**Kick-off: enclosed laser welding cell for training**

Technical colleges want to teach robotic laser welding in ordinary workshops, with students standing beside the machine. We will build them a mobile enclosed laser welding cell with a six-axis collaborative arm. Volume is 60 a year.

**Work**
- Laser output up to 2 kW, with 0.9 to 1.2 mm filler wire.
- The arm carries 10 kg, torch included, on an ISO 9409-1-50-4-M6 flange, and the flange reaches at least 1.25 m.
- The torch must weld anywhere on an area of 850 x 600 mm that bears 226 kg. The colleges' fixtures locate on 16 mm holes at 50.8 mm pitch.
- Fume is drawn off at the weld, at least 150 m³/h.

**Room and handling**
- Parked, shut or fully opened, it stands within 3.2 x 1.8 m, and it passes under a 2.5 m door.
- Mass up to 700 kg, rolled by hand on smooth concrete. Once parked it stays put against a 300 N push.
- For loading, at least the front 700 mm of the work surface is clear from three sides and from above. One person opens the cell with no more than 100 N.

**Supply and safety**
- One 230 V single-phase supply, 8.4 kW at most.
- Shut, the cell is a Class 1 laser product to IEC 60825-1, and students can watch the weld without eyewear. Opening any part of it stops the beam.
- If power fails, the arm holds its load.

**Who makes it**

We are a small robot and sheet-metal shop. We have no budget for moulds or press dies at this volume, and two people assemble each cell.

---

**Opening a light-tight box in a small room**

Two demands pull apart. The cell must be tight to 1070 nm light, yet open on three sides and above. A fixed booth with doors opens only at the front, so a crane can't load it. A lid of some 87 kg that lifts straight up weighs 850 N against the 100 N allowed, so it would need counterweights or a drive, and 1.3 m of free height above the cell. So the enclosure is a hood that rolls to the rear.

What stays behind matters. If the rear wall rolled with the hood and carried the fume extractor, the extractor's back would move from 2,341 to 3,231 mm behind the shut hood's front, and the open cell would be about 3.29 m long. I fix the wall and extractor to the cart and make the hood a tunnel that passes over both. It travels 890 mm and clears the front 844 mm of the table. Open, the cell is about 2.89 m long.

The hood is 1,930 x 1,450 x 1,320 mm, of welded 6061 tube with riveted 2 mm 5052 sheet. Its skins cover about 9.4 m²: 51 kg in aluminium, 148 kg in steel of the same thickness. With frame and doors I estimate 87 kg. It runs on two size 15 profile rails with four carriages. The middle of its length stays 20 mm ahead of the rear carriages, so both pairs carry weight. Welded frames are never exact, so the hood goes on with a nominal 4 mm a side, and each carriage gets a shim cut to its measured gap.

Two shock absorbers of 9 J stop the hood as it shuts: 87 kg at 0.6 m/s is 16 J against 18 J. Rubber buffers stop it as it opens. A sprung bolt holds it at both ends.

The doors fold back 270 degrees along the hood's sides before it rolls. Each has a 305 mm window of filter acrylic, optical density 6 at 1070 nm.

**Where light could leave**

Most moving gaps are 4 to 5 mm wide and filled with brush strip, because firmly squeezed foam or felt would drag on the hood. Behind the rear wall, laps on the hood cover its edge by 26 mm, so light must also turn a corner. Make-up air enters through a chevron louvre whose vanes rise 18 mm at 12.5 mm pitch, which leaves no straight view. At 183 m³/h through 400 x 200 mm the air moves at about 0.6 m/s. Under the bed's holes lie pans with 4 mm plates of bare aluminium, which reflect and spread a stray beam.

**Cart and bed**

The cart is S235 sheet and tube, laser-cut, folded, sawn and welded, which needs no dies. The bed is 965 x 711 x 12 mm steel plate on three bearers 470 mm apart. With all 226 kg in a line across the middle of one bay, the moment is 2,217 N x 470 / 4 = 260 N m. Through a row of 14 holes that gives about 22 MPa. It is blackened, since paint would burn.

The open hood's middle lies 475 mm behind the rear axle: 87 x 0.475 = 41 kg m. The 53 kg laser therefore stands at the front, 1.0 m ahead of that axle, and balances it alone. The castors have polyurethane tyres and take 550 kg each. With the hood open and 226 kg in the middle of the bed I estimate 270 kg on each rear one, and 300 with that load 300 mm further back, where castors for 300 kg would reach their limit. In a rear corner of the required area it puts about 390 kg on the nearest. If the floor is so uneven that the other castor on that side hangs free, one bears the whole side: 606 / 2 + 226 x 640 / 680 = 516 kg. Two braked castors and a floor lock hold the cart.

**The arm, joint by joint**

Links of 710 and 540 mm, with a 150 mm side step and 160 mm to the flange, reach √(1,410² + 150²) = 1,418 mm. With the flange pointing down and the focus on the bed, the wrist axis is 302 mm above the shoulder axis. It gets √(1,250² − 302²) = 1,213 mm out, and the tilted torch adds 58. The far corner of the required area is also 1,213 mm from the first axis, so it is within reach.

For the second joint I take 10 kg at 1.51 m, centred 100 mm beyond the flange, and estimated link masses of 6, 5, 7 and 3 kg at 0.36, 0.71, 0.95 and 1.3 m: about 308 N m. The choice is a hollow strain wave reducer, size 32, 120:1. A 2.4 N m motor gives 2.4 x 120 x 0.75 = 216 N m and fails. A longer one of 3.7 N m gives 333, and its 5 N m brake holds 600.

- **First joint:** it lifts nothing, so the 2.4 N m motor serves. Its 216 N m turns about 38 kg m² at nearly 6 rad/s².
- **Third:** about 112 N m. Size 25 at 100:1 with 1.9 N m gives 142, and the brake holds 320.
- **Fourth:** the load sits up to 0.30 m off the axis, 29 N m plus the wrist. The same drive is ample, and shares its parts.
- **Fifth and sixth:** with the payload's centre 100 mm beyond the flange, the fifth bears 26 N m plus some 2 for the wrist. Size 17 gives 37 against a 31 N m rating. The sixth sees about 10 N m with the load 100 mm off its axis.

Each reducer's crossed roller bearing carries the tilting load. Its moment rating needs checking with the supplier.

Every joint is a cartridge of torque sensor disc, reducer, motor, spring-applied brake, encoders and driver board. It is tested on the bench, then screwed into its link. The brake closes without power.

The links are sand castings in A356. Milling these elbowed hollows from solid would waste most of the block, and a die makes no sense for 60. Their patterns and core boxes have still to be priced, as there is no budget for moulds. The upper arm's waist is 106 mm across with 5 mm walls: 308 N m gives 8 MPa, so castability sets the wall. Outer corners are cut off and closed by printed ASA covers, which need no mould and open the way to screws and boards.

**Power, cables and stops**

8.4 kW at 230 V is 36.5 A, through a 50 A inlet and disconnect. The laser takes 26 A of it. The extractor is a 115 V unit, so it has a transformer. Arm supply and bus run from board to board through the hollow joints. Fibre, gas and wire stay outside the arm, since the fibre may not bend under 150 mm radius, nor the wire's conduit under 120.

Coded two-channel switches on both doors and the hood open the laser's interlock and halt the arm. The emergency stop also drops the laser's contactor and the arm's 48 V.

**Assembly and service**

The cart is welded and coated, then takes castors, laser, controller and electrical box. Bed, arm plate, table baffles and rails follow. The arm, about 41 kg, is built on the bench, so that two people can lift it on; then comes the torch. The rear wall and extractor go up next, the hood is lowered over the rails by a hoist, since it must pass over the 2.2 m rear wall, and the doors are hung. A PVC strip curtain on the cart's near side comes last. Five drives have their boards behind a cover. The fourth is reached only after the third is drawn out, the price of a plain forearm.

**Check against the brief**

- Laser 2 kW, wire 0.9 to 1.2 mm: met by the bought units. The tip fitted is for 1.2 mm wire; thinner wire needs its own.
- Payload 10 kg: met on brake torque, not yet shown on motor torque, with its centre up to 100 mm beyond the flange; the bearings' tilting load is still to be checked. The second motor has only 8 % in hand (333 against 308 N m), so the links and the lines along the arm must be weighed, and a stronger motor fitted if they use that up. The second and third reducers, at full stretch, exceed their full-life ratings of 178 and 87 N m, though not their peaks of 459 and 204. Constant work at full stretch will shorten their life, by the cube law to about a fifth for the second and a half for the third. Their life at the colleges' duty must be worked out before release, and larger reducers chosen if it is too short.
- Reach: met, 1,418 mm. Weld area: to be tested. The far corners are within reach, but the room for the fibre there, close to the shut doors, and the poses close to the base need a trial.
- Bed load and hole grid: met in bed and frame, open in the castors. The bed sees 22 MPa; each 40 mm rail under its bearers, taken alone with 1,109 N near its middle, sees 350 N m, or about 85 MPa. With the load at the area's edge one rail takes nine tenths of it, 1,988 N, and sees about 153 MPa, still under the steel's 235. A full load in a corner of the area, with the hood open or shut, puts about 516 kg on one castor at worst, against 550. That takes the cell's own weight as centred and the front wheels as in line. About 38 mm off the middle uses up the margin, and a front wheel turned sideways may too. The cell's centre and the load on each castor must be calculated, and stronger castors chosen if need be. A front wheel turned inward stands 212 mm from the middle of its corner post. There 516 kg would bend the deck tube beside the castor's pad, taken alone, with 1,073 N m, or about 183 MPa, so the pads need not grow.
- Fume: not shown by the extractor's rating, 183 m³/h, alone. In the hose, 45 mm outside, 150 m³/h runs at 26 m/s or more; that loss must be set against the fan's curve, and the hose widened if it is too much. Flow through the hose is to be tested.
- Footprint: met, about 2.89 x 1.59 m open with the doors folded. The doors sweep about 2.9 m of width while they swing.
- Height: met, 2,250 mm. Clear front: met at the sides, 844 mm, but for a 32 mm rim and the two door switches, 98 mm high, at the middle of the front edge. The fume funnel stands on a magnet and is moved aside. From above it isn't met yet: as drawn, the torch's sleeve loops out over the front 700 mm, so the arm needs a parking pose further back.
- Mass: specified at 606 kg, the sum of all pieces. Under 700, to be weighed. Heavy work comes off before rolling. The push needed to roll it by hand is yet to be estimated and measured.
- Opening force: estimated 70 N, to be tested. Push of 300 N: to be tested.
- Supply: specified at 8.4 kW, met by a limit on the arm's current, to be tested. Without it, laser 6.0, extractor 1.2, arm 1.0 (48 V x 20 A) and the 24 V units 0.2 kW make 8.4, with nothing left for losses. The controller alone is rated at 2 kW, so all ratings together would exceed the limit. So while the beam is on, the controller keeps the arm slow enough to draw 10 A at most: 6.0 + 1.2 + 0.5 + 0.2 = 7.9 kW, which leaves 0.5 for losses.
- Class 1: not met yet and to be tested, above all a focused 2 kW beam held on the 2 mm skin or a window. It would burn through either in seconds, so the controller's safety board releases the laser only while the torch aims at the bed, by a contact of its own in each channel of the laser's interlock. That rules out welds on steep faces, and what reflected light does to skin and windows still needs its test. So does a slanting beam through the bed's outer holes: at the torch's tilt of 25 degrees it can miss the plates below and meet the pan's 1.5 mm steel. The plates need raised edges, which aren't in the model yet. The release must be proved too, with each of a joint's two encoders failing in turn.
- Beam stops on opening: met in the circuit, each channel to be tested.
- Arm holds without power: met by the brakes. The joints have no hard stops, so software limits protect the harness, and the controller's zones keep the arm off the hood.

The laser release holds the design back: I won't release the cell until that function is proved and the open points above are settled. The arm's current limit is a setting, and is made when the first cell is run.

design.py (build123d, millimetres) builds the pieces and their assembly, and ends with product, the parts list, where each made piece names the folder of its shop programs. Part 1 of 5:

FILE: design.py
"""Mobile enclosed laser welding cell with a six-axis collaborative arm."""
import functools
import math
from types import SimpleNamespace as Sizes

from build123d import *

# x runs from the doors to the rear, y to the far side; x = 0 is the hood's front face.

# ---------------------------------------------------------------- hood and doors
HOOD_L, HOOD_W, HOOD_H, HOOD_Z = 1930, 1450, 1320, 930
HOOD_TRAVEL = 890
BAR, BEAM, BAR_WALL, SKIN = 40, 80, 2, 2  # aluminium tubes 40 x 40 and 80 x 40, 2 mm sheet
SIDE = HOOD_W / 2
INNER = SIDE - BAR  # the panels lie on the frame's inside
SILL_Z = HOOD_Z + BAR / 2
ROOF_Z = HOOD_Z + HOOD_H - BAR
POST_H = ROOF_Z - HOOD_Z - BAR
MID_Z = ROOF_Z - POST_H / 2
RIVET_HOLE = 4.1
POST_RIVETS = (-540, -180, 180, 540)
SEAM_RIVET = 10  # from the butt joint of two panels
SILL_RIVETS = (340, 660, 1270, 1590)
ROOF_RIVETS = (-800, -400, 0, 400, 800)
ROOF_RIVET_Y, ROOF_END_RIVET_Y = 665, 340
PIN_X, PIN_Y, KNUCKLE_D, KNUCKLES, LEAF = -6, SIDE + 4, 8, 15, 2
HINGE_RIVET_X = 22
HINGE_RIVETS = [(k - 11.5) * 50.8 for k in range(24)]
DOOR_OPEN, DOOR_SWING = 30.5, 270
DOOR_H = POST_H - 10  # its frame
DOOR_FACE = KNUCKLE_D / 2  # a door is measured from its pin: the skin's outside
SEAL_GAP, PILE, DOOR_PILE, PILE_W = 5, 6.5, 5.5, 12  # each brush seal's pile is bent over by about a quarter
HINGE_STILE, LOCK_STILE = INNER - SKIN - SEAL_GAP - BAR / 2 - PIN_Y, SEAL_GAP / 2 + BAR / 2 - PIN_Y
DOOR_MIDDLE = (HINGE_STILE + LOCK_STILE) / 2
DOOR_RIVETS = (-575, -345, -115, 115, 345, 575)
WINDOW, PANE, PANE_T = 305, 325, 5  # the panes are laser filter sheet, optical density 6 or more at 1070 nm
GLAZING_T, GLAZING_GAP = 1.5, 1  # the double-sided foam tape that centres and seals a pane, free and squeezed
BEAD, BEAD_SCREWS = (25, 12, 2, 304), (-110, 110)  # four angles hold each pane from inside: legs, wall, length
WINDOW_BAR = PANE / 2 + 2 + BAR / 2
ASTRAGAL = (-20, 39)  # either side of the lock stile's middle
HANDLE_Y, HANDLE_H, HANDLE_PITCH, HANDLE_W = LOCK_STILE + 8, 48, 112, 20
ACTUATOR_Z, ACTUATOR_RIVET = 535, 24

# ---------------------------------------------------------------- cart and table
CART_X, CART_L, CART_W = 79, 1524, 812
CART_END, CART_MIDDLE = CART_X + CART_L, CART_X + CART_L / 2
DECK_Z, DECK_T, DECK_LIP, SHELF_T = 252, 3, 18, 4
WALL_Y, WALL_T, POST_W = 398, 2.5, 100
REAR_POST_HOLES = [(x, z) for x in (24, 76) for z in (555, 595)]  # spare holes for accessories: from the cart's end, and over the floor
FRONT_POST_HOLES = [(x, z) for x in (78, 89) for z in (584, 628)] + [(72, 353)]
PAD, PAD_END, DECK_TUBE = (280, 114, 12), 70, (1460, 60, 40)  # castor pads, and the two tubes under the deck that join them
PAD_Z = DECK_Z - DECK_T - PAD[2]
WHEEL_D, WHEEL_W, HUB_D, TRAIL, TRACK = 203, 48, 178, 45, 680
SWIVEL_X, FIXED_X, FLOOR_LOCK_X = 296, 1380, 236
CASTOR_PLATE, CASTOR_HOLES = (115, 100, 6), [(x, y) for x in (-46, 46) for y in (-38, 38)]  # 4 1/2 x 4 inch castor plate
TABLE_X, TABLE_L, TABLE_Y, TABLE_Z, TABLE_T = 46, 1880, 655, 970, 2
TABLE_END, TABLE_MIDDLE = TABLE_X + TABLE_L, TABLE_X + TABLE_L / 2
TUBE_W, TUBE_H, TUBE_WALL, THICK_WALL, LIGHT_WALL = 40, 80, 3, 4, 2.5  # thick walls are tapped M4, the others take rivet nuts
TUBE_CORNER = {THICK_WALL: 8, TUBE_WALL: 6, LIGHT_WALL: 5, BAR_WALL: 0.5}  # outside radius of rolled steel and of extruded aluminium
FRAME_Z = TABLE_Z - TABLE_T - TUBE_H / 2
FRAME_LOW = FRAME_Z - TUBE_H / 2
CROSS_L = 2 * (TABLE_Y - TUBE_W)
FRONT_TUBE_X, REAR_TUBE_X = TABLE_X + TUBE_W / 2, TABLE_END - TUBE_W / 2
BED_X, BED, BED_HOLE, BED_PITCH, BED_GRID = 700, (965, 711, 12), 16, 50.8, (18, 14)
BED_BEARERS, BED_SCREW_Y, BED_SINK = (-470, 0, 470), 254, 13.44
PAN_T, PAN_W, PAN_H = 1.5, 740, TUBE_H - TUBE_CORNER[LIGHT_WALL]
BEAM_STOP = (426, 706, 4)  # bare aluminium under the bed's holes: it throws back nine tenths of a stray beam and spreads the rest
BED_Z = TABLE_Z - TABLE_T + BED[2]
ARM_BEARERS, ARM_BOLT_Y, CRUSH_SLEEVE = (1310, 1616), 125, (11.1, 15.9)
ARM_PLATE_X, ARM_PLATE = 1290, (460, 305, 20)
ARM_X, ARM_Z = 1450, TABLE_Z + ARM_PLATE[2]
LINE_HOLE, LINE_X, LINE_YS, LINE_DS = 28, 1700, (-90, -30, 30, 90), (4, 7, 11, 14)  # behind the arm: light's lead, extractor's cord, arm's cable, torch's sleeve
CORD_HOLE, LEAD_HOLE, HOSE_HOLE, HOSE_D, CONDUIT_AT, CONDUIT_D, CONDUIT_R = 22, 9, 52, 45, (1450, 345), 7, 120
RAIL, RAIL_SINK, CARRIAGE_L, CARRIAGE_W, CARRIAGE_H, CARRIAGE_PITCH = 15, 5.3, 62, 34, 24, 26  # size 15 profile rail with low carriages
SHIM_T = INNER - SKIN - TABLE_Y - CARRIAGE_H  # the hood is lowered with this room each side; each gap is then measured, and its shim cut from sheet to suit
BUFFER, BUFFER_Y, STOP_T = 20, 13.5, 6  # rubber buffers 20 x 20 at the rails' rear ends
DAMPER, DAMPER_BUTTON, DAMPER_NUT, DAMPER_DROP = (12, 52), (7.6, 8), (14, 5), 12  # shock absorbers M12 x 1 under the rails' front ends stop the hood short of the rear wall
RAIL_L = TABLE_L - 2 * BUFFER
RAIL_HOLES = [TABLE_MIDDLE + 60 * k for k in range(-15, 16)]
RAIL_SCREWS = RAIL_HOLES[::2]
CARRIAGES = (TABLE_X + BUFFER + CARRIAGE_L / 2, TABLE_END - BUFFER - CARRIAGE_L / 2 - HOOD_TRAVEL)
CARRIAGE_HOLES = [(x, z) for x in (-CARRIAGE_PITCH / 2, CARRIAGE_PITCH / 2) for z in (-CARRIAGE_PITCH / 2, CARRIAGE_PITCH / 2)]
LATCH_X, LATCH_Z, LATCH_LIFT, LATCH_RIVET = 560, 912, 8, 28
HOOD_SWITCH_X, SWITCH_PITCH = 220, 30
ZONE_Y, BAFFLE_Y, BAFFLE_H = 610, INNER - SKIN - SEAL_GAP, 32  # the work zone is 1,220 wide
BAFFLE_L, SEAL_Z = TABLE_L - BAR, TABLE_Z + BAFFLE_H - PILE_W / 2
BAFFLE_X = TABLE_X + BAFFLE_L / 2
BAFFLE_SCREWS, FRONT_BAFFLE_SCREWS = (-845, -282, 282, 845), (-560, -200, 200, 560)
SWITCH_Y = PIN_Y + LOCK_STILE
REAR_TOP, REAR_RAIL_Z = ROOF_Z - SKIN - SEAL_GAP, 1370  # the rear wall stays on the cart
REAR_POST_H = REAR_TOP - TABLE_Z - 2 * BAR
REAR_MID_Z = (REAR_TOP + TABLE_Z) / 2
REAR_RIVET_Y, REAR_BOLTS = 230, (-480, -160, 160, 480)
LAP, LAP_RIVET, LAP_RIVETS = 26, 12, (-660, -330, 0, 330, 660)  # the shut hood's laps cover the rear wall's edge by this; its rivets stand off the tubes' middles to clear them
GUIDE_PIN, GUIDE_HOLE, GUIDE_Y, GUIDE_ZS = (10, 18), 11, 664, (-400, 400)  # four pins centre the shut hood on the rear wall
LOUVRE, LOUVRE_Z, LOUVRE_RIM, LOUVRE_PITCH, LOUVRE_RISE = (400, 200, 36), 1900, 20, 12.5, 18  # the extractor's make-up air; each vane rises by more than the pitch
FOOT_L, FOOT_Y, BRACE = 400, 588, 25
HOSE_AT, HOSE_SOCKET_X, CORD_AT, LAMP_RIVET = (213, 1040), -20, (100, 1040), 290
STRIP_W, STRIP_T, STRIP_Z, STRIP_TOP, STRIP_X, STRIP_PITCH = 203.2, 2, 268, 884, 177, 50.8  # 8 inch PVC strip
STRIP_STEPS, CURTAIN_SCREWS = (0, 2, 5, 8, 11, 14, 17, 19, 22), (0, 3, 5, 8, 11, 14, 17, 20, 22, 25)  # in hole pitches
TOP_RAIL_Z = FRAME_LOW - TUBE_W / 2
RISER_W, RISER_H = 50, 70
RISER_Z = DECK_Z + RISER_H
LASER_AT, LASER, LASER_FEET = (378, 0), (316, 641, 510), (105, 335)
BOX_AT, BOX, BOX_FOOT_X = (729, -62), (305, 277, 406), 115
CONTROLLER_AT, CONTROLLER, CONTROLLER_FOOT_X, CONTROLLER_LIFT = (1184, -32), (410, 277, 370), 165, 18
CABINET_FOOT_Y = 154
BOX_LIFT, KNOB_Z, SWITCH_SHAFT, SHAFT_IN_KNOB = 11, 303, 6, 10  # the box's door swings over the heads of its foot screws
DIN_ZS, DIN_SCREW_XS, BOX_ENTRY_Y, BOX_SLOT = (KNOB_Z, 130), ((-128, 128), (-128, -42)), 98, (282, 26)
TRANSFORMER_X, TRANSFORMER, TRANSFORMER_FEET = 40, (130, 130, 150), [(x, y) for x in (-50, 50) for y in (-72, 72)]
BOX_LEADS = {  # each cable's place along and across the box's entry strip, and its diameter
    "feeder": (-132, 4, 5), "light": (-132, -4, 4), "laser": (-112, 0, 12), "earth": (-48, 0, 4), "mains": (0, 0, 14), "controller": (38, 0, 9), "near door": (66, -4, 4), "far door": (66, 4, 4),
    "interlock": (81, 0, 5), "stops": (96, 7, 6), "hood": (96, 0, 4), "station": (96, -6.5, 5), "extractor": (132, 0, 7)}
SHELF_Z, SHELF_L, SHELF_END, SHELF_TUBE = 175, 740, 1795, (60, 50)
SHELF_SCREWS = (-330, -280, 280, 330)
FEEDER_X, FEEDER, FEEDER_FEET = 1735, (205, 510, 338), [(x, y) for x in (-70, 25) for y in (-200, 200)]
STAY_Z, STAY_L, STAY_SCREW_Y = 470, 480, 200
RUN_Z, INLET, INLET_D, INLET_DEPTH, INLET_SCREW = 800, (220, 600), 58, 55, 41  # cables run under the table
INLET_BOX, INLET_EARTH, INLET_GLAND = (66, 75, 2), 22, 20  # the inlet's back box; its earth wires' glands from its axis, and their length
REAR_ENTRIES = ((290, 440), (335, 440), (364, 375), *((y, RUN_Z) for y in LINE_YS))  # feeder's leads, gas, filler conduit, lines to the table
EARTH_STUDS = [Pos(1430, INLET[0] - INLET_EARTH, DECK_Z), Pos(BOX_AT[0], 166, DECK_Z) * Rot(0, 0, -90)]  # for the inlet and the box
HANGER_X, HANGER_Y, HANGER_W, HANGER_Z, HANGER_D, HANGER_R = 1624, -385, 220, 768, 12, 24
CRADLE_Y, CRADLE, CRADLE_Z, CRADLE_SCREW_Y = 170, (92, 320, 140), 690, 110
PENDANT = (42, 290, 175)
STATION_Y, STATION, STATION_TOP, STATION_SCREW_Y = -290, (75, 165, 55), 940, 55
FRONT_ENTRY = (-130, 800)
EXTRACTOR_X, EXTRACTOR_Z, DRUM_D, HEAD_D, EXTRACTOR_WHEEL = 2163, 980, 307, 356, 156
HOOK_Z, HOOK_T, HOOK_W, HOOK_SCREW_X, HOOK_BOLT_Y = 1410, 4, 170, 1996, 55
FIXTURE_X, FIXTURE, COUPON = BED_X - 2 * BED_PITCH, (300, 300, 10), (60, 200, 2)
FIXTURE_PINS = [(s * 2.5 * BED_PITCH, s * 2.5 * BED_PITCH) for s in (-1, 1)]
PIN_HOLE, PIN_D = 16.02, 15.92  # the two pairs of holes that locate the fixture are reamed
STRAP_X, STRAP = 72, (70, 24, 8)
FUNNEL_AT = (BED_X + 60, 290)

# ---------------------------------------------------------------- arm
SHOULDER_H, UPPER_ARM, FOREARM, WRIST_OFFSET, FLANGE_REACH = 245, 710, 540, 150, 160
POSE = Sizes(j1=0, j2=-4, j3=-92, j4=0, j5=-84, j6=0)  # each link's turn on the one before
CASE_FLANGE, PILOT, SPACER_H, BOARD_T, GAUGE_T = 3, 2, 11, 1.6, 0.3
FLANGE_SCREWS, LINK_SCREWS, ROTOR_SCREWS, BOARD_SCREWS, SPOKES = 12, 8, 6, 3, 4
LEAD_ANGLE, LEAD_BORE, READER_ANGLE = 60, 6, -60
KEY, KEY_SEAT, KEY_DROP, HUB_FIT, TUBE_FIT = (2, 8), 1.2, 4.5, 0.04, 0.03  # DIN 6885 A 2 x 2 x 8 under each brake hub; what the shaft and the wire tube are larger than their bores
MARK_D, MARK_DEPTH, MARK_BACK = 2.5, 1.5, 5  # a dimple on each side of a joint's seam; the two are in line at the axis's zero

PLUGS = {  # the sockets on the two sizes of driver board
    "large": {"motor": (-3, -34), "supply in": (-32, -8), "supply out": (-32, 6), "bus in": (2, 35), "bus out": (16, 32), "brake": (31, -17), "encoder": (28, -4), "gauges": (31, 13), "light": (-9, 35)},
    "small": {"motor": (-2, -23), "supply in": (-24, -7), "supply out": (-24, 5), "bus in": (1, 25), "bus out": (13, 21), "brake": (22, -12), "encoder": (18, -2), "gauges": (23, 10)}}


def drive_sizes(**given):
    """One size of joint drive. z runs toward the output from the seat of the reducer's flange."""
    s = Sizes(**{"build": given["name"], **given})
    s.disc_z = s.out_z + s.disc_t
    s.face = s.disc_z - PILOT  # the next link's end face
    s.rim = s.face - 1  # the end of the link that holds the drive
    s.stack_z = s.input_z - 0.5 - s.stack
    s.hub_z = s.input_z - s.stack - 2
    s.wall_z = s.stack_z - s.winding - 1
    s.back_z = s.wall_z - s.bearing[2] - 1
    s.brake_z = s.back_z - s.brake_h
    s.board_z = s.brake_z - SPACER_H
    s.ring_d = s.bearing[0] + 8
    s.lead_r = s.board_pcd / 2 - 1
    s.reader_r = s.ring_d / 2 + 4.3
    s.shaft_end = s.brake_z - 4.5
    s.hub_bore = s.bearing[0] - 0.5
    s.plugs = PLUGS[s.board_name]
    return s


LARGE = drive_sizes(
    name="32", ratio=120, rated=178, peak=459, speed=120, barrel=156, reducer_grams=(3060, 900, 400),
    flange=147, flange_t=11, pcd=132, flange_screw=(5, 25), body=115, depth=32.5, spigot=121, seat_t=14,
    out_z=25, out_d=97, out_pcd=72, out_n=12, out_screw=(5, 20), shaft=44, bore=36, input_z=-39.5, input_d=54, input_pcd=45, input_screw=(4, 22),
    motor=100, stack=15, winding=6, gap_d=75, rotor_bore=62, torque=2.4, watts=600, motor_grams=(509, 177), tail=106,
    bearing=(35, 47, 7), bearing_name="6807", shaft_bore=25, tube=(22, 17), tube_bearing=(20, 27, 4), tube_bearing_name="6704ZZ", brake_h=16, brake_torque=3.2, brake_grams=420,
    board=84, board_pcd=74, board_hole=26, board_screw=35, board_name="large",
    disc=120, disc_t=12, slot=(84, 96), link_pcd=107, link_screw=(6, 20), web=10, web_bore=92, dowel=4, seal=(149, 8))
LONG = drive_sizes(**vars(LARGE) | dict(  # the second axis lifts the whole arm: the same gear with a longer motor and a stronger brake
    build="32 long", stack=23, torque=3.7, watts=930, motor_grams=(740, 271), input_screw=(4, 30), brake_h=21, brake_torque=5, brake_grams=570, board_screw=40))
MEDIUM = drive_sizes(
    name="25", ratio=100, rated=87, peak=204, speed=180, barrel=124, reducer_grams=(1428, 420, 190),
    flange=115, flange_t=9, pcd=102, flange_screw=(4, 20), body=90, depth=27.5, spigot=94, seat_t=10,
    out_z=21, out_d=76, out_pcd=57, out_n=12, out_screw=(4, 16), shaft=35, bore=29, input_z=-33.5, input_d=42, input_pcd=35.5, input_screw=(3, 25),
    motor=85, stack=18, winding=5.5, gap_d=63, rotor_bore=51, torque=1.9, watts=600, motor_grams=(440, 166), tail=90,
    bearing=(25, 37, 7), bearing_name="6805", shaft_bore=19, tube=(16, 12), tube_bearing=(15, 21, 4), tube_bearing_name="6702ZZ", brake_h=16, brake_torque=3.2, brake_grams=420,
    board=84, board_pcd=74, board_hole=26, board_screw=35, board_name="large",
    disc=92, disc_t=11, slot=(66, 74), link_pcd=83, link_screw=(5, 16), web=8, web_bore=71, dowel=4, seal=(117, 7))
SMALL = drive_sizes(
    name="17", ratio=100, rated=31, peak=70, speed=180, barrel=93, reducer_grams=(680, 200, 90),
    flange=84, flange_t=7, pcd=74, flange_screw=(3, 16), body=64, depth=28.5, spigot=68, seat_t=8,
    out_z=20, out_d=54, out_pcd=40, out_n=12, out_screw=(3, 16), shaft=24, bore=19, input_z=-35.5, input_d=32, input_pcd=25.5, input_screw=(3, 16),
    motor=60, stack=10, winding=4.5, gap_d=43, rotor_bore=33, torque=0.5, watts=160, motor_grams=(140, 54), tail=64,
    bearing=(17, 26, 5), bearing_name="6803", shaft_bore=12.5, tube=(10, 7), tube_bearing=(9, 14, 4.5), tube_bearing_name="679ZZ", brake_h=12, brake_torque=0.7, brake_grams=170,
    board=62, board_pcd=53, board_hole=12, board_screw=30, board_name="small",
    disc=66, disc_t=10, slot=(46, 52), link_pcd=59, link_screw=(4, 16), web=8, web_bore=50, dowel=3, seal=(86, 6))

BASE_D, BASE_FOOT, BASE_TOP, BASE_NECK, BASE_H, BASE_POCKET = 190, 12, (150, 51), 134, 61, 126
BASE_PCD, BASE_SEAT, BASE_NOTCH, BASE_PLUG_Z, BASE_PLUG_X = 168, 14, 16, 17, 80
BASE_DOWEL_HOLE, BASE_DOWEL_DEPTH = 6.02, 10
DOWEL_SLOT = 1  # of two dowels in one face, one enters a slot that is this much longer than wide
J1_SEAT, J2_SEAT, J3_SEAT, J4_SEAT, J5_SEAT, J6_SEAT = 79, 90, 88, 115, 68, 110  # along each axis, from the base face or the crossing axis
FOREARM_END = 470  # the wrist housing is bolted on here, so that the forearm stands on the mill
BASE_RING, WRIST_RING, NOSE_D = (148, 154, 8), (86, 92, 15, 11), 92  # step, outside, length of the step, width
TOOL_D, TOOL_FACE_D, TOOL_PCD, TOOL_PILOT, TOOL_DOWEL = 90, 72, 50, 31.5, 6  # ISO 9409-1-50-4-M6
CAST_R = 2.5  # inside corners of the castings
LINK_WALL, COVER_WALL, COVER_LAND, COVER_FOOT, COVER_BOSS = 4, 3, 0.6, 4, 9
COVER_GAP, GASKET_T = 1, 1.5  # a shim ring at each screw lets the foam be squeezed by a third
STRAP_AT, STRAP_D, STRAP_EYE = 400, 106, 36
ALONG_Y, FLIPPED = Rot(-90, 0, 0), Rot(180, 0, 0)


def elbow_rows(d, down, out, throat):
    """Sections of two barrels that meet square: (y, z) on the inside of the bend, (y, z) on its outside, half width."""
    r, crown = d / 2, 0.36 * d
    rows = [(r, -down, -r, -down, r)]
    for k in range(5):
        c, s = math.cos(k * math.pi / 8), math.sin(k * math.pi / 8)
        rows.append((r + throat * (1 - c), -r - throat * (1 - s), -r + crown * (1 - c), r - crown * (1 - s), r))
    return (*rows, (out, -r, out, r, r))


def slant(y, z, angle):
    """The plane on which a link's outer corner is cut off; its normal is turned by angle from +y toward +z."""
    return Plane((0, y, z), (1, 0, 0), (0, math.cos(math.radians(angle)), math.sin(math.radians(angle))))


UPPER_ARM_ROWS = ((J2_SEAT + LARGE.face, 78, J2_SEAT + LARGE.face, -78, 78), (129, 78, 190, -78, 78), (134, 80, 228, -70, 77), (139, 85, 255, -44, 76),
                  (142, 94, 264, 5, 72), (143, 125, 261, 95, 62), (145, 220, 256, 220, 55), (147, 340, 253, 340, 53), (147, 470, 253, 470, 53),
                  (145, 560, 253, 570, 53), (142, 615, 253, 650, 56), (138, 636, 252, 705, 59), (133, 644, 243, 745, 61), (128, 647, 222, 766, 62),
                  (123, 648, 185, 772, 62), (J3_SEAT + MEDIUM.face, 648, J3_SEAT + MEDIUM.face, 772, 62))
FOREARM_ROWS = tuple((r, z, -r, z, r) for r, z in ((62, J4_SEAT - MEDIUM.rim), (62, 135), (57, 215), (50, 320), (46.5, 410), (46.5, FOREARM_END)))
# seats: drives that a link holds (size, place, ring step if the barrel ends under a ring); flanges: outputs that it is bolted to; covers: plane, screw size and places
# mark: the side, along x, of the link's zero marks
SHOULDER = Sizes(rows=elbow_rows(LARGE.barrel, SHOULDER_H - J1_SEAT - CASE_FLANGE, J2_SEAT + LARGE.rim, 22), wall=LINK_WALL, mark=-1, flanges=[],
                 seats=[(LARGE, Pos(0, 0, J1_SEAT - SHOULDER_H) * FLIPPED, (BASE_RING[0], BASE_RING[2])), (LARGE, Pos(0, J2_SEAT, 0) * ALONG_Y, None)],
                 covers=[(slant(-9, 9, 135), 4, ((-58, -42), (58, -42), (-58, 42), (58, 42)))])
UPPER = Sizes(rows=UPPER_ARM_ROWS, wall=5, mark=-1, seats=[],
              flanges=[(LARGE, Pos(0, J2_SEAT, 0) * ALONG_Y), (MEDIUM, Pos(0, J3_SEAT, UPPER_ARM) * ALONG_Y)],
              covers=[(slant(214, 0, -32), 4, ((-64, 0), (64, 0), (0, -78), (0, 82))), (slant(204, UPPER_ARM, 38), 4, ((-51, 0), (51, 0)))])
ELBOW = Sizes(rows=elbow_rows(MEDIUM.barrel, J4_SEAT - MEDIUM.face, J3_SEAT + MEDIUM.rim, 14), wall=LINK_WALL, mark=1,
              seats=[(MEDIUM, Pos(0, J3_SEAT, 0) * ALONG_Y, None)], flanges=[(MEDIUM, Pos(0, 0, -J4_SEAT))],
              covers=[(slant(-4, 4, 135), 4, ((-53, 0), (53, 0)))])
LOWER = Sizes(rows=FOREARM_ROWS, wall=LINK_WALL, mark=-1, seats=[(MEDIUM, Pos(0, 0, J4_SEAT) * FLIPPED, None)], flanges=[], covers=[])
HOUSING = Sizes(rows=elbow_rows(SMALL.barrel, FOREARM - FOREARM_END, J5_SEAT + SMALL.rim, 12), wall=LINK_WALL, mark=-1,
                seats=[(SMALL, Pos(0, J5_SEAT, 0) * ALONG_Y, None)], flanges=[(SMALL, Pos(0, 0, FOREARM_END - FOREARM - SMALL.face))],
                covers=[(slant(-3, 3, 135), 3, ((-39, 0), (39, 0)))])
WRIST = Sizes(rows=elbow_rows(SMALL.barrel, WRIST_OFFSET - J5_SEAT - SMALL.face, J6_SEAT - CASE_FLANGE, 5), wall=LINK_WALL, mark=1,
              seats=[(SMALL, Pos(0, J6_SEAT, 0) * ALONG_Y, (WRIST_RING[0], WRIST_RING[2]))], flanges=[(SMALL, Pos(0, 0, J5_SEAT - WRIST_OFFSET))],
              covers=[(slant(-3, 3, 135), 3, ((-39, 0), (39, 0)))])
LIGHT_W, LIGHT_ARC = 9, 64

# ---------------------------------------------------------------- torch
MOUNT_D, MOUNT_L, MOUNT_FLAT, MOUNT_FOOT, MOUNT_BORE, MOUNT_SCREWS = 63, 70, 25, 12, 20, (34, 58)
TORCH_ARM_T, TORCH_ARM_OUTLINE = 10, ((-16, 20), (16, 20), (16, 95), (48, 142), (14, 190), (-16, 150))
KNEE, NOZZLE_TILT, HANDLE_ANGLE = (-10, 250), 25, 120  # the scanning mirror's place under the flange
GRIP_D, GRIP_L, PLUG_L, BARREL_L, BEAM_D, LENS_D, LENS_T = 36, 170, 215, 80, 18, 20, 2
CLASP, CLASP_AT, CLASP_SCREW, CLASP_THREAD, CLASP_SLIT = (72, 2 * MOUNT_FLAT, 40), 95, (27, 10), 14, 2
NOZZLE_TUBE, NOZZLE_TUBE_Z, NOZZLE_L, NOZZLE_THREAD, NOZZLE_RELIEF, FOCUS = (16, 62), 66, 22, (12, 14), (10.5, 2.5), 162  # the nozzle ends 12 short of the focus, and the filler wire passes it by 1.5
NOZZLE_BORE = 8  # clears the beam's 5 mm sweep
WIRE_ANGLE, WIRE_D = 32, 1.2
TORCH_DOWEL, MOUNT_DOWELS, CLASP_DOWEL, GRIP_KEYWAY = 4, (26, 65), (32, 16), 2  # two dowels at each end of the torch arm; a fifth keys the grip and stops it

PITCH = {2: 0.4, 3: 0.5, 4: 0.7, 5: 0.8, 6: 1, 8: 1.25, 10: 1.5, 12: 1, 20: 1.5}
CLEAR = {2: 2.4, 3: 3.4, 4: 4.5, 5: 5.5, 6: 6.6, 8: 9, 10: 11}
CAP_HEAD = {2: (3.8, 1.5), 3: (5.5, 2.5), 4: (7, 3), 5: (8.5, 4), 6: (10, 5), 8: (13, 6)}  # ISO 4762: head, key
BUTTON_HEAD = {4: (7.6, 2.2, 2.5), 5: (9.5, 2.75, 3), 6: (10.5, 3.3, 4)}  # ISO 7380: head, height, key
HEXAGON = {6: (10, 4, 5.2, 7), 10: (16, 6.4, 8.4, 11.4)}  # across flats, bolt head, lock nut without and with its collar
RIVET_NUT = {5: (7.1, 7.9, 9.8, 5.5), 6: (9.1, 9.9, 11.2, 6.5), 8: (11.1, 12, 12.9, 8)}  # hole, head, length as set, thread
X, Y, Z = Vector(1, 0, 0), Vector(0, 1, 0), Vector(0, 0, 1)
UP = (Align.CENTER, Align.CENTER, Align.MIN)
CUT = Mode.SUBTRACT


# ================================================================ features, used inside a BuildPart
def facing(at, way):
    return Plane(origin=tuple(at), z_dir=tuple(way)).location


def circle_of(pcd, count, z=0, start=0):
    return [(pcd / 2 * math.cos(a), pcd / 2 * math.sin(a), z) for a in (math.radians(start + 360 * k / count) for k in range(count))]


def block(xs, ys, zs, mode=Mode.ADD, r=0, along=Axis.Z):
    """A box between the given limits, its edges along one axis rounded by r."""
    with BuildPart(mode=Mode.PRIVATE) as box:
        Box(abs(xs[1] - xs[0]), abs(ys[1] - ys[0]), abs(zs[1] - zs[0]))
        if r:
            fillet(box.edges().filter_by(along), r)
    add(Pos(sum(xs) / 2, sum(ys) / 2, sum(zs) / 2) * box.part, mode=mode)


def about(size):
    return -size / 2, size / 2


def rods(d, spots, way, length, mode=Mode.ADD):
    with Locations(*[facing(spot, way) for spot in spots]):
        Cylinder(d / 2, length, align=UP, mode=mode)


def holes(d, spots, way, depth):
    rods(d, spots, way, depth, CUT)


def dowel_seats(d, pair, way, depth):
    """A slot for the first dowel and a reamed hole for the second: the hole locates, and the slot, which points at it, stops the turn."""
    slot, hole = map(Vector, pair)
    with BuildSketch(Plane(slot, hole - slot, way), mode=Mode.PRIVATE) as sketch:
        SlotCenterToCenter(DOWEL_SLOT, d)
    extrude(sketch.sketch, amount=depth, dir=way, mode=CUT)
    holes(d, [hole], way, depth)


def nut_seats(d, spots, way, wall):
    """Holes for rivet nuts, countersunk so that their heads lie flush."""
    hole, head = RIVET_NUT[d][:2]
    holes(hole, spots, way, wall)
    with Locations(*[facing(spot, way) for spot in spots]):
        Cone(head / 2, hole / 2, (head - hole) / 2, align=UP, mode=CUT)


def outline(points, plane=Plane.XY, r=0):
    with BuildSketch(plane, mode=Mode.PRIVATE) as sketch:
        with BuildLine():
            Polyline(*points, close=True)
        make_face()
        if r:
            fillet(sketch.vertices(), r)
    return sketch.sketch


def turned(profile, mode=Mode.ADD):
    """Revolves (diameter, z) points about z."""
    revolve(outline([(d / 2, z) for d, z in profile], Plane.XZ), Axis.Z, mode=mode)


def sleeve(inside, outside, z0, z1, mode=Mode.ADD):
    turned([(inside, z0), (outside, z0), (outside, z1), (inside, z1)], mode)


def tube(size, wall):
    """A rectangular tube about the origin, open along its longest side."""
    k, r = size.index(max(size)), TUBE_CORNER[wall]
    along = (Axis.X, Axis.Y, Axis.Z)[k]
    block(*map(about, size), r=r, along=along)
    block(*(about(v + 2 if n == k else v - 2 * wall) for n, v in enumerate(size)), CUT, max(0, r - wall), along)


def folded(points, t, length, plane=Plane.XZ):
    """Sheet bent square or at a slant along points, the metal on their left, inside radius t, centred on plane."""
    ways = [(Vector(b) - Vector(a)).normalized() for a, b in zip(points, points[1:])]
    lefts = [Vector(-w.Y, w.X) for w in ways]
    shifts = [lefts[0], *((a + b) / (1 + a.dot(b)) for a, b in zip(lefts, lefts[1:])), lefts[-1]]
    other = [Vector(p) + s * t for p, s in zip(points, shifts)]
    with BuildSketch(plane, mode=Mode.PRIVATE) as section:
        with BuildLine():
            Polyline(*points, *other[::-1], close=True)
        make_face()
        for k, (a, b) in enumerate(zip(ways, ways[1:]), 1):
            radii = (2 * t, t) if a.cross(b).Z > 0 else (t, 2 * t)
            for corner, r in zip((points[k], other[k]), radii):
                fillet(section.vertices().sort_by_distance(corner)[0], r)
    extrude(section.sketch, amount=length / 2, both=True)


# ================================================================ standard parts
def socket(key, top, depth):
    with BuildSketch(Plane.XY.offset(top), mode=Mode.PRIVATE) as hexagon:
        RegularPolygon(key / 2, 6, major_radius=False)
    extrude(hexagon.sketch, amount=-depth, mode=CUT)


def shank(d, length):
    return [(0, -length), (0.8 * d, -length), (d, 0.1 * d - length), (d, 0)]


def make_cap_screw(d, length):
    head, key = CAP_HEAD[d]
    with BuildPart() as screw:
        turned([*shank(d, length), (head, 0), (head, 0.9 * d), (head - 0.2 * d, d), (0, d)])
        socket(key, d, 0.55 * d)
    return screw.part


def make_button_screw(d, length):
    head, high, key = BUTTON_HEAD[d]
    with BuildPart() as screw:
        turned([*shank(d, length), (head, 0), (head, 0.15 * high), (0.8 * head, 0.65 * high), (0.45 * head, high), (0, high)])
        socket(key, high, 0.6 * high)
    return screw.part


def make_bed_screw():
    with BuildPart() as screw:  # ISO 10642 M6 x 25
        turned([*shank(6, 25)[:3], (6, -3.72), (BED_SINK, 0), (0, 0)])
        socket(4, 0, 2.2)
    return screw.part


def hexagon_head(flats, high):
    with BuildSketch(mode=Mode.PRIVATE) as hexagon:
        RegularPolygon(flats / 2, 6, major_radius=False)
    extrude(hexagon.sketch, amount=high)


def make_bolt(d, length):
    with BuildPart() as bolt:
        hexagon_head(*HEXAGON[d][:2])
        turned([*shank(d, length), (0, 0)])
    return bolt.part


def make_nut(d):
    flats, head, low, high = HEXAGON[d]
    with BuildPart() as nut:  # ISO 7040, with a nylon collar
        hexagon_head(flats, low)
        turned([(0, low), (0.94 * flats, low), (0.8 * flats, high), (0, high)])
        Hole(d / 2)
    return nut.part


def make_rivet_nut(d, wall):
    hole, head, length, thread = RIVET_NUT[d]
    with BuildPart() as nut:  # as set
        turned([(d + 0.6, 0), (head, 0), (hole, (hole - head) / 2), (hole, -wall), (1.35 * hole, -wall), (1.35 * hole, -wall - 1), (hole - 0.2, -wall - 1.6),
                (hole - 0.2, -length), (d, -length), (d, thread - length), (d + 0.6, thread - length)])
    return nut.part


def make_ring(inside, outside, length):
    """Washers, spacers and plain sleeves."""
    with BuildPart() as ring:
        sleeve(inside, outside, 0, length)
    return ring.part


def make_dowel(d, length):
    with BuildPart() as pin:
        turned([(0, 0), (0.8 * d, 0), (d, 0.1 * d), (d, length - 0.1 * d), (0.8 * d, length), (0, length)])
    return pin.part


def make_rivet(grip):
    with BuildPart() as rivet:  # 4 mm blind rivet as set
        turned([(0, -grip - 4), (4.3, -grip - 4), (5.8, -grip - 1.6), (5.4, -grip), (4, -grip), (4, 0), (8.4, 0), (8.4, 0.6), (5.4, 1.4), (2.4, 1.7), (2.4, 0.8), (0, 0.8)])
    return rivet.part


def make_grommet(hole, bore, wall):
    with BuildPart() as grommet:
        turned([(bore, 3), (hole + 6, 3), (hole + 6, 0), (hole, 0), (hole, -wall), (hole + min(2, hole / 8), -wall), (hole, -wall - 2), (bore, -wall - 2)])
    return grommet.part


# ================================================================ cart
def make_deck():
    with BuildPart() as deck:
        half = CART_W / 2
        folded([(half, -DECK_LIP), (half, 0), (-half, 0), (-half, -DECK_LIP)], DECK_T, CART_L, Plane.YZ)
        holes(CLEAR[6], [stud.position - Vector(CART_MIDDLE, 0, DECK_Z) for stud in EARTH_STUDS], -Z, DECK_T)  # masked from the paint
    return deck.part


def make_deck_tube():
    with BuildPart() as bar:
        tube(DECK_TUBE, LIGHT_WALL)
    return bar.part


def make_castor_pad():
    with BuildPart() as pad:  # from the castor's axis; it reaches out to the cart's end
        block((-PAD_END, PAD[0] - PAD_END), about(PAD[1]), (0, PAD[2]), r=4)
        holes(10, [(x, y, 0) for x, y in CASTOR_HOLES], Z, PAD[2])
    return pad.part


def make_lock_pad():
    with BuildPart() as pad:
        block(about(130), about(110), (0, PAD[2]), r=8)
        holes(10, [(x, y, 0) for x, y in CASTOR_HOLES], Z, PAD[2])
    return pad.part


LUG_L, LUG_Z = 24, 3.4


def make_earth_lug():
    with BuildPart() as lug:
        rods(12, [(0, 0, 0)], Z, 1)
        block((0, 13), about(6), (0, 1))
        rods(6.6, [(11, 0, LUG_Z)], X, LUG_L - 11)
        holes(6.4, [(0, 0, 0)], Z, 1)
        holes(4, [(13, 0, LUG_Z)], X, LUG_L)
    return lug.part


def end_wall(way):
    """The web stands on x = 0; the two returns are the corner posts."""
    points = [(POST_W * way, WALL_Y * way), (0, WALL_Y * way), (0, -WALL_Y * way), (POST_W * way, -WALL_Y * way)]
    folded(points, WALL_T, FRAME_LOW - DECK_Z, Plane.XY.offset((FRAME_LOW - DECK_Z) / 2))


CRADLE_SCREWS = [(CRADLE_Y + s * CRADLE_SCREW_Y, CRADLE_Z + CRADLE[2] - 20) for s in (-1, 1)]
STAY_SCREWS = [(s * STAY_SCREW_Y, STAY_Z + 25) for s in (-1, 1)]
INLET_SCREWS = [(INLET[0], INLET[1] + s * INLET_SCREW) for s in (-1, 1)]


def make_front_wall():
    with BuildPart() as wall:
        end_wall(1)
        holes(CLEAR[6], [(0, y, z - DECK_Z) for y, z in CRADLE_SCREWS], X, WALL_T)
        holes(LINE_HOLE, [(0, FRONT_ENTRY[0], FRONT_ENTRY[1] - DECK_Z)], X, WALL_T)
        holes(CLEAR[4], [(x, WALL_Y, z - DECK_Z) for x, z in FRONT_POST_HOLES], -Y, WALL_T)
    return wall.part


def make_back_wall():
    with BuildPart() as wall:
        end_wall(-1)
        holes(CLEAR[6], [(0, y, z - DECK_Z) for y, z in STAY_SCREWS + INLET_SCREWS], -X, WALL_T)
        holes(LINE_HOLE, [(0, y, z - DECK_Z) for y, z in REAR_ENTRIES], -X, WALL_T)
        holes(INLET_D + 1, [(0, INLET[0], INLET[1] - DECK_Z)], -X, WALL_T)
        holes(CLEAR[5], [(-x, -WALL_Y, z - DECK_Z) for x, z in REAR_POST_HOLES], Y, WALL_T)
    return wall.part


CURTAIN_XS = [STRIP_X + STRIP_PITCH * (k + 0.5) for k in CURTAIN_SCREWS]


def make_mains_inlet():
    with BuildPart() as inlet:  # recessed pins in a flanged shroud
        block(about(2 * INLET_SCREW + 18), about(INLET_D + 16), (0, TUBE_WALL), r=16)
        rods(INLET_D, [(0, 0, 0)], -Z, INLET_DEPTH)
        holes(INLET_D - 6, [(0, 0, TUBE_WALL)], -Z, 33)
        rods(6, circle_of(30, 3, -30), Z, 24)
        holes(CLEAR[6], [(x, 0, 0) for x in about(2 * INLET_SCREW)], Z, TUBE_WALL)
    return inlet.part


def make_inlet_box():
    d, deep, wall = INLET_BOX
    glands = [((0, y, -deep), outside, bore) for y, outside, bore in ((0, 26, BOX_LEADS["mains"][2]), *((s * INLET_EARTH, 12, BOX_LEADS["earth"][2]) for s in (-1, 1)))]
    with BuildPart() as box:  # covers the inlet's terminals; its glands grip the cables
        rods(d, [(0, 0, 0)], -Z, deep)
        block(about(2 * INLET_SCREW + 18), about(24), (-wall, 0), r=8)
        holes(d - 2 * wall, [(0, 0, 0)], -Z, deep - wall)
        holes(CLEAR[6], [(x, 0, 0) for x in about(2 * INLET_SCREW)], -Z, wall)
        for spot, outside, bore in glands:
            rods(outside, [spot], -Z, INLET_GLAND)
            holes(bore, [Vector(spot) + Z * wall], -Z, INLET_GLAND + wall)
    return box.part


def make_top_rail():
    with BuildPart() as rail:
        tube((CART_L - 2 * POST_W, TUBE_W, TUBE_W), LIGHT_WALL)
        nut_seats(5, [(x - CART_MIDDLE, -TUBE_W / 2, 0) for x in CURTAIN_XS], Y, LIGHT_WALL)
    return rail.part


def make_riser(foot):
    with BuildPart() as riser:
        tube((RISER_W, 2 * foot + 30, RISER_H), LIGHT_WALL)
        nut_seats(6, [(0, s * foot, RISER_H / 2) for s in (-1, 1)], -Z, LIGHT_WALL)
    return riser.part


def make_shelf_tube():
    with BuildPart() as bar:
        tube((SHELF_TUBE[0], SHELF_L, SHELF_TUBE[1]), LIGHT_WALL)
        nut_seats(6, [(SHELF_TUBE[0] / 2, y, 0) for y in SHELF_SCREWS], -X, LIGHT_WALL)
    return bar.part


SHELF_SCREW_Z = PAD_Z - SHELF_TUBE[1] / 2


def make_feeder_shelf():
    with BuildPart() as shelf:  # from the cart's back and the shelf's top
        folded([(0, PAD_Z - SHELF_Z - 6), (0, -SHELF_T), (SHELF_END - CART_END, -SHELF_T)], SHELF_T, SHELF_L)
        holes(CLEAR[6], [(0, y, SHELF_SCREW_Z - SHELF_Z) for y in SHELF_SCREWS], X, SHELF_T)
        holes(CLEAR[6], [(FEEDER_X - CART_END + x, y, 0) for x, y in FEEDER_FEET], -Z, SHELF_T)
    return shelf.part


def make_feeder_stay():
    with BuildPart() as stay:
        folded([(0, 40), (0, 0), (FEEDER_X - FEEDER[0] / 2 - CART_END, 0)], TUBE_WALL, STAY_L)
        holes(CLEAR[6], [(0, y, z - STAY_Z) for y, z in STAY_SCREWS], X, TUBE_WALL)
    return stay.part


def make_cable_hanger():
    drop = FRAME_LOW - HANGER_Z
    with BuildPart() as hanger:
        with BuildLine() as path:
            FilletPolyline((0, 0, 0), (0, 0, -drop), (0, HANGER_W, -drop), (0, HANGER_W, 0), radius=HANGER_R)
        with BuildSketch():
            Circle(HANGER_D / 2)
        sweep(path=path.line)
    return hanger.part


def make_pendant_cradle():
    with BuildPart() as cradle:
        folded([(-CRADLE[0], 45), (-CRADLE[0], 0), (0, 0), (0, CRADLE[2])], TUBE_WALL, CRADLE[1])
        holes(CLEAR[6], [(0, y - CRADLE_Y, z - CRADLE_Z) for y, z in CRADLE_SCREWS], -X, TUBE_WALL)
    return cradle.part


STATION_KNEE, STATION_SLOPE = 895 - STATION_TOP, 85
STATION_FACE = Pos(0, 0, STATION_KNEE) * Rot(0, -45, 0) * Pos(-STATION_SLOPE / 2 - 4, 0, TUBE_WALL)  # the middle of the station's back
STATION_SCREWS = [(0, s * STATION_SCREW_Y, 0) for s in (-1, 1)]


def make_station_bracket():
    run = STATION_SLOPE * math.cos(math.radians(45))
    with BuildPart() as bracket:
        folded([(-run, STATION_KNEE - run), (0, STATION_KNEE), (0, 0)], TUBE_WALL, STATION[1])
        holes(CLEAR[4], [(0, y, FRAME_Z - STATION_TOP) for x, y, z in STATION_SCREWS], -X, TUBE_WALL)
        with Locations(STATION_FACE):
            holes(CLEAR[5], STATION_SCREWS, -Z, TUBE_WALL)
    return bracket.part


STRIP_HOLES = [(STRIP_PITCH * (k + 0.5), TOP_RAIL_Z - STRIP_TOP, 0) for k in range(4)]


def make_curtain_strip():
    with BuildPart() as strip:  # from its top edge
        block((0, STRIP_W), (STRIP_Z - STRIP_TOP, 0), (0, STRIP_T))
        holes(CLEAR[5], STRIP_HOLES, Z, STRIP_T)
    return strip.part


def make_curtain_bar():
    with BuildPart() as bar:
        block((0, STRIP_STEPS[-1] * STRIP_PITCH + STRIP_W), about(30), (0, TUBE_WALL), r=3)
        holes(CLEAR[5], [(x - STRIP_X, 0, 0) for x in CURTAIN_XS], Z, TUBE_WALL)
    return bar.part

# ---------------------------------------------------------------- castors, from the wheel's or swivel's axis on the floor
def castor_plate():
    block(about(CASTOR_PLATE[0]), about(CASTOR_PLATE[1]), (PAD_Z - CASTOR_PLATE[2], PAD_Z), r=10)
    holes(CLEAR[10], [(x, y, PAD_Z) for x, y in CASTOR_HOLES], -Z, CASTOR_PLATE[2])


def fork_legs(points, axle_x, r=0):
    for y in (-WHEEL_W / 2 - 3, WHEEL_W / 2 + 9):
        extrude(outline(points, Plane.XZ.offset(-y), r), amount=6, dir=-Y)
    rods(12, [(axle_x, -WHEEL_W / 2 - 10, WHEEL_D / 2)], Y, WHEEL_W + 20)
    rods(19, [(axle_x, y, WHEEL_D / 2) for y in (-WHEEL_W / 2 - 18, WHEEL_W / 2 + 9)], Y, 9)


def make_fixed_castor():
    top = PAD_Z - CASTOR_PLATE[2]
    with BuildPart() as fork:
        castor_plate()
        fork_legs([(-25, top), (25, top), (25, WHEEL_D / 2 - 6), (12, WHEEL_D / 2 - 18), (-12, WHEEL_D / 2 - 18), (-25, WHEEL_D / 2 - 6)], 0)
    return fork.part


RACE_Z = PAD_Z - CASTOR_PLATE[2] - 8


def make_swivel_plate():
    with BuildPart() as plate:
        castor_plate()
        turned([(0, RACE_Z + 8), (70, RACE_Z + 8), (70, RACE_Z), (20, RACE_Z), (20, RACE_Z - 8.1), (40, RACE_Z - 8.1), (40, RACE_Z - 13), (0, RACE_Z - 13)])
    return plate.part


PEDAL_PIN = (-152, 152)


def make_swivel_fork():
    axle = WHEEL_D / 2
    with BuildPart() as fork:
        turned([(20.1, RACE_Z), (80, RACE_Z), (84, RACE_Z - 4), (84, RACE_Z - 12), (76, RACE_Z - 16), (44, RACE_Z - 16), (44, RACE_Z - 8), (20.1, RACE_Z - 8)])
        fork_legs([(-22, RACE_Z - 14), (26, RACE_Z - 14), (26, 185), (-16, axle - 8), (-TRAIL, axle - 20), (-TRAIL - 20, axle + 8)], -TRAIL)
        fork_legs([(-4, 126), (-122, 184), (-166, 150), (-154, 134), (-30, axle - 28)], -TRAIL, 6)  # the brake's arms
        rods(10, [(PEDAL_PIN[0], -WHEEL_W / 2 - 12, PEDAL_PIN[1])], Y, WHEEL_W + 24)
    return fork.part


def make_brake_pedal():
    with BuildPart() as pedal:
        extrude(outline([(-214, 172), (-210, 188), (-166, 180), (-126, 204), (-118, 192), (-146, 150), (-156, 138)], Plane.XZ, 2), amount=WHEEL_W / 2 + 3, both=True)
        holes(10, [(PEDAL_PIN[0], -40, PEDAL_PIN[1])], Y, 80)
    return pedal.part


def make_wheel_hub():
    half = WHEEL_W / 2
    with BuildPart() as hub:
        side = [(12.1, half + 2.8), (30, half + 2.8), (34, half - 4), (HUB_D - 24, half - 10), (HUB_D - 12, half - 2), (HUB_D, half - 2)]
        turned([*side, *((d, -z) for d, z in side[::-1])])
    return hub.part


def make_tyre():
    with BuildPart() as tyre:
        sleeve(HUB_D, WHEEL_D, *about(WHEEL_W))
        fillet(tyre.edges().filter_by(GeomType.CIRCLE).sort_by(SortBy.RADIUS)[-2:], 6)
    return tyre.part


LOCK_LIFT = 25


def make_floor_lock():
    with BuildPart() as lock:
        castor_plate()
        rods(54, [(0, 0, 110)], Z, PAD_Z - CASTOR_PLATE[2] - 110)
        turned([(0, 110), (36.2, 110), (36.2, 150), (44.2, 150), (44.2, 158 + LOCK_LIFT), (0, 158 + LOCK_LIFT)], CUT)
        for y in (-27, 33):
            extrude(outline([(-5, 160), (-5, 135), (-90, 105), (-125, 105), (-125, 113), (-90, 120)], Plane.XZ.offset(-y + math.copysign(2, y))), amount=6, dir=-Y)
        block((-130, -90), about(70), (105, 113), r=6)
    return lock.part


def make_floor_lock_foot():
    with BuildPart() as foot:
        turned([(0, LOCK_LIFT), (100, LOCK_LIFT), (100, LOCK_LIFT + 10), (36, LOCK_LIFT + 24), (36, 150 + LOCK_LIFT), (44, 150 + LOCK_LIFT), (44, 158 + LOCK_LIFT), (0, 158 + LOCK_LIFT)])
    return foot.part


# ================================================================ table
SIDE_BAFFLE_SPOTS = [(BAFFLE_X + x, s * (TABLE_Y - TUBE_W / 2)) for s in (-1, 1) for x in BAFFLE_SCREWS]
DOOR_SWITCH_SPOTS = [(FRONT_TUBE_X + 6, s * SWITCH_Y + k * SWITCH_PITCH / 2) for s in (-1, 1) for k in (-1, 1)]
ARM_BOLT_SPOTS = [(x, s * ARM_BOLT_Y) for x in ARM_BEARERS for s in (-1, 1)]
WALL_BOLT_SPOTS = [(REAR_TUBE_X, y) for y in REAR_BOLTS] + [(ARM_BEARERS[1], s * FOOT_Y) for s in (-1, 1)]
BED_SCREW_SPOTS = [(x, s * BED_SCREW_Y) for x in BED_BEARERS for s in (-1, 1)]
TUBE_TOP, HOOD_LEAD_X, SWITCH_LEAD_X = TUBE_H / 2, HOOD_SWITCH_X + 50, FRONT_TUBE_X + 44


def make_side_tube(side):
    face = side * TUBE_W / 2
    with BuildPart() as bar:
        tube((TABLE_L, TUBE_W, TUBE_H), THICK_WALL)
        holes(4, [(x - TABLE_MIDDLE, face, SILL_Z - FRAME_Z) for x in RAIL_SCREWS], -side * Y, THICK_WALL)
        holes(4, [(BAFFLE_X + x - TABLE_MIDDLE, 0, TUBE_TOP) for x in BAFFLE_SCREWS], -Z, THICK_WALL)
        if side > 0:  # for the hood's latch and switch
            holes(9.5, [(LATCH_X + x - TABLE_MIDDLE, face, LATCH_Z - FRAME_Z) for x in (0, HOOD_TRAVEL)], -Y, THICK_WALL)
            holes(4, [(HOOD_SWITCH_X + x - TABLE_MIDDLE, face, LATCH_Z - FRAME_Z) for x in about(SWITCH_PITCH)], -Y, THICK_WALL)
            holes(LEAD_HOLE, [(HOOD_LEAD_X - TABLE_MIDDLE, face, LATCH_Z - FRAME_Z)], -Y, TUBE_W)
    return bar.part


def cross_tube(wall):
    tube((TUBE_W, CROSS_L, TUBE_H), wall)


def make_front_tube():
    with BuildPart() as bar:
        cross_tube(THICK_WALL)
        holes(4, [(-TUBE_W / 2, y, SILL_Z - FRAME_Z) for y in FRONT_BAFFLE_SCREWS], X, THICK_WALL)
        holes(4, [(x - FRONT_TUBE_X, y, TUBE_TOP) for x, y in DOOR_SWITCH_SPOTS], -Z, THICK_WALL)
        holes(4, [(-TUBE_W / 2, STATION_Y + y, 0) for x, y, z in STATION_SCREWS], X, THICK_WALL)
    return bar.part


def make_bed_bearer():
    with BuildPart() as bar:
        cross_tube(LIGHT_WALL)
        nut_seats(6, [(0, s * BED_SCREW_Y, TUBE_TOP) for s in (-1, 1)], -Z, LIGHT_WALL)
    return bar.part


def make_arm_bearer():
    with BuildPart() as bar:
        cross_tube(TUBE_WALL)
        holes(CRUSH_SLEEVE[1] + 0.1, [(0, s * ARM_BOLT_Y, TUBE_TOP) for s in (-1, 1)], -Z, TUBE_H)
        nut_seats(8, [(0, s * FOOT_Y, TUBE_TOP) for s in (-1, 1)], -Z, TUBE_WALL)
    return bar.part


def make_crush_sleeve():
    return make_ring(*CRUSH_SLEEVE, TUBE_H)  # takes an arm bolt's clamping force through its bearer; its welds are dressed flush


def make_rear_tube():
    with BuildPart() as bar:
        cross_tube(TUBE_WALL)
        nut_seats(8, [(0, y, TUBE_TOP) for y in REAR_BOLTS], -Z, TUBE_WALL)
    return bar.part


def make_hood_stop():
    """Caps a side tube; its ear has a thread for each of the two things that stop the hood's carriage: the buffer at the rear, the damper at the front."""
    damper_z = SILL_Z - FRAME_Z - DAMPER_DROP
    low, ear, tip = -TUBE_H / 2, damper_z - DAMPER[0], CARRIAGE_H
    with BuildPart() as stop:
        extrude(outline([(-TUBE_W + 3, low + 3), (-3, low + 3), (-3, ear), (tip, ear), (tip, TUBE_TOP - 3), (-TUBE_W + 3, TUBE_TOP - 3)], r=2), amount=STOP_T)
        holes(6, [(BUFFER_Y, SILL_Z - FRAME_Z, 0)], Z, STOP_T)
        holes(DAMPER[0], [(BUFFER_Y, damper_z, 0)], Z, STOP_T)
    return stop.part


def make_buffer():
    with BuildPart() as buffer:
        turned([*shank(6, STOP_T), (BUFFER, 0), (BUFFER, BUFFER - 1), (BUFFER - 2, BUFFER), (0, BUFFER)])
    return buffer.part


def make_damper():
    (d, length), (button, button_l), tip = DAMPER, DAMPER_BUTTON, -STOP_T - BUFFER
    nose, tail = tip + button_l, tip + button_l + length
    with BuildPart() as damper:  # one piece with its lock nut and its rod, which the shut hood holds pushed in
        turned([(0, tip), (button, tip), (button, nose), (d - 2, nose), (d, nose + 1), (d, tail - 1), (d - 2, tail), (0, tail)])
        hexagon_head(*DAMPER_NUT)
    return damper.part


def make_table_sheet():
    with BuildPart() as sheet:  # from the table's middle
        with BuildSketch():
            Rectangle(TABLE_L, 2 * TABLE_Y)
            with Locations((BED_X - TABLE_MIDDLE, 0)):
                RectangleRounded(BED[0] + 2, BED[1] + 2, 4, mode=CUT)
            for d, spots in ((CLEAR[4], SIDE_BAFFLE_SPOTS + DOOR_SWITCH_SPOTS), (CORD_HOLE, [CONDUIT_AT]), (CLEAR[10], ARM_BOLT_SPOTS), (CLEAR[8], WALL_BOLT_SPOTS),
                             (LINE_HOLE + 8, [(LINE_X, y) for y in LINE_YS]), (LEAD_HOLE, [(SWITCH_LEAD_X, s * SWITCH_Y) for s in (-1, 1)])):
                with Locations(*[(x - TABLE_MIDDLE, y) for x, y in spots]):
                    Circle(d / 2, mode=CUT)
        extrude(amount=TABLE_T)
    return sheet.part


def make_spatter_pan():
    with BuildPart() as pan:  # shuts the room under the bed's holes between two bearers
        half = PAN_W / 2
        folded([(-half, PAN_H), (-half, 0), (half, 0), (half, PAN_H)], PAN_T, BED_BEARERS[1] - BED_BEARERS[0] - TUBE_W, Plane.YZ)
    return pan.part


def make_beam_stop():
    with BuildPart() as plate:  # lies loose in its pan, and is lifted out when the bed is off
        block(about(BEAM_STOP[0]), about(BEAM_STOP[1]), (0, BEAM_STOP[2]), r=8)
    return plate.part


def make_bed():
    with BuildPart() as bed:
        with BuildSketch():
            RectangleRounded(*BED[:2], 6)
            with GridLocations(BED_PITCH, BED_PITCH, *BED_GRID):
                Circle(BED_HOLE / 2, mode=CUT)
        extrude(amount=-BED[2])
        holes(PIN_HOLE, [(FIXTURE_X - BED_X + x, y, 0) for x, y in FIXTURE_PINS], -Z, BED[2])
        with Locations(*BED_SCREW_SPOTS):
            CounterSinkHole(CLEAR[6] / 2, BED_SINK / 2, BED[2], 90)
    return bed.part


BASE_BOLTS, BASE_DOWELS = circle_of(BASE_PCD, 4, 0, 45), circle_of(BASE_PCD, 2, 0, 90)


def make_arm_plate():
    with BuildPart() as plate:  # from the first axis
        block((ARM_PLATE_X - ARM_X, ARM_PLATE_X + ARM_PLATE[0] - ARM_X), about(ARM_PLATE[1]), (-ARM_PLATE[2], 0), r=10)
        holes(CLEAR[10], [(x - ARM_X, y, 0) for x, y in ARM_BOLT_SPOTS], -Z, ARM_PLATE[2])
        holes(LINE_HOLE, [(LINE_X - ARM_X, y, 0) for y in LINE_YS], -Z, ARM_PLATE[2])
        holes(8, BASE_BOLTS, -Z, ARM_PLATE[2])
        holes(5.98, BASE_DOWELS, -Z, ARM_PLATE[2])
    return plate.part


def make_guide_rail():
    with BuildPart() as rail:
        block(about(RAIL_L), about(RAIL), (0, RAIL))
        for s in (-1, 1):
            block(about(RAIL_L), (s * 5.5, s * RAIL), (6, 10), CUT)
        with Locations(*[(x - TABLE_MIDDLE, 0, RAIL) for x in RAIL_HOLES]):
            CounterBoreHole(CLEAR[4] / 2, 3.75, RAIL_SINK, RAIL)
    return rail.part


def make_carriage():
    with BuildPart() as carriage:
        block(about(CARRIAGE_L), about(CARRIAGE_W), (4.3, CARRIAGE_H))
        block(about(CARRIAGE_L), about(RAIL + 0.1), (0, RAIL + 0.3), CUT)
        for s in (-1, 1):
            block(about(CARRIAGE_L), (s * 5.55, s * RAIL), (6.05, 9.95))
        holes(4, [(x, y, CARRIAGE_H) for x, y in CARRIAGE_HOLES], -Z, 5)
    return carriage.part


def make_carriage_shim():
    with BuildPart() as shim:
        block(about(CARRIAGE_L - 16), about(CARRIAGE_W + 6), (0, SHIM_T), r=3)
        holes(CLEAR[4], [(x, y, 0) for x, y in CARRIAGE_HOLES], Z, SHIM_T)
    return shim.part


def make_side_baffle():
    with BuildPart() as baffle:  # from the foot of its upstand
        folded([(ZONE_Y - BAFFLE_Y, 0), (0, 0), (0, BAFFLE_H)], SKIN, BAFFLE_L, Plane.YZ)
        holes(CLEAR[5], [(x, TABLE_Y - TUBE_W / 2 - BAFFLE_Y, 0) for x in BAFFLE_SCREWS], Z, SKIN)
    return baffle.part
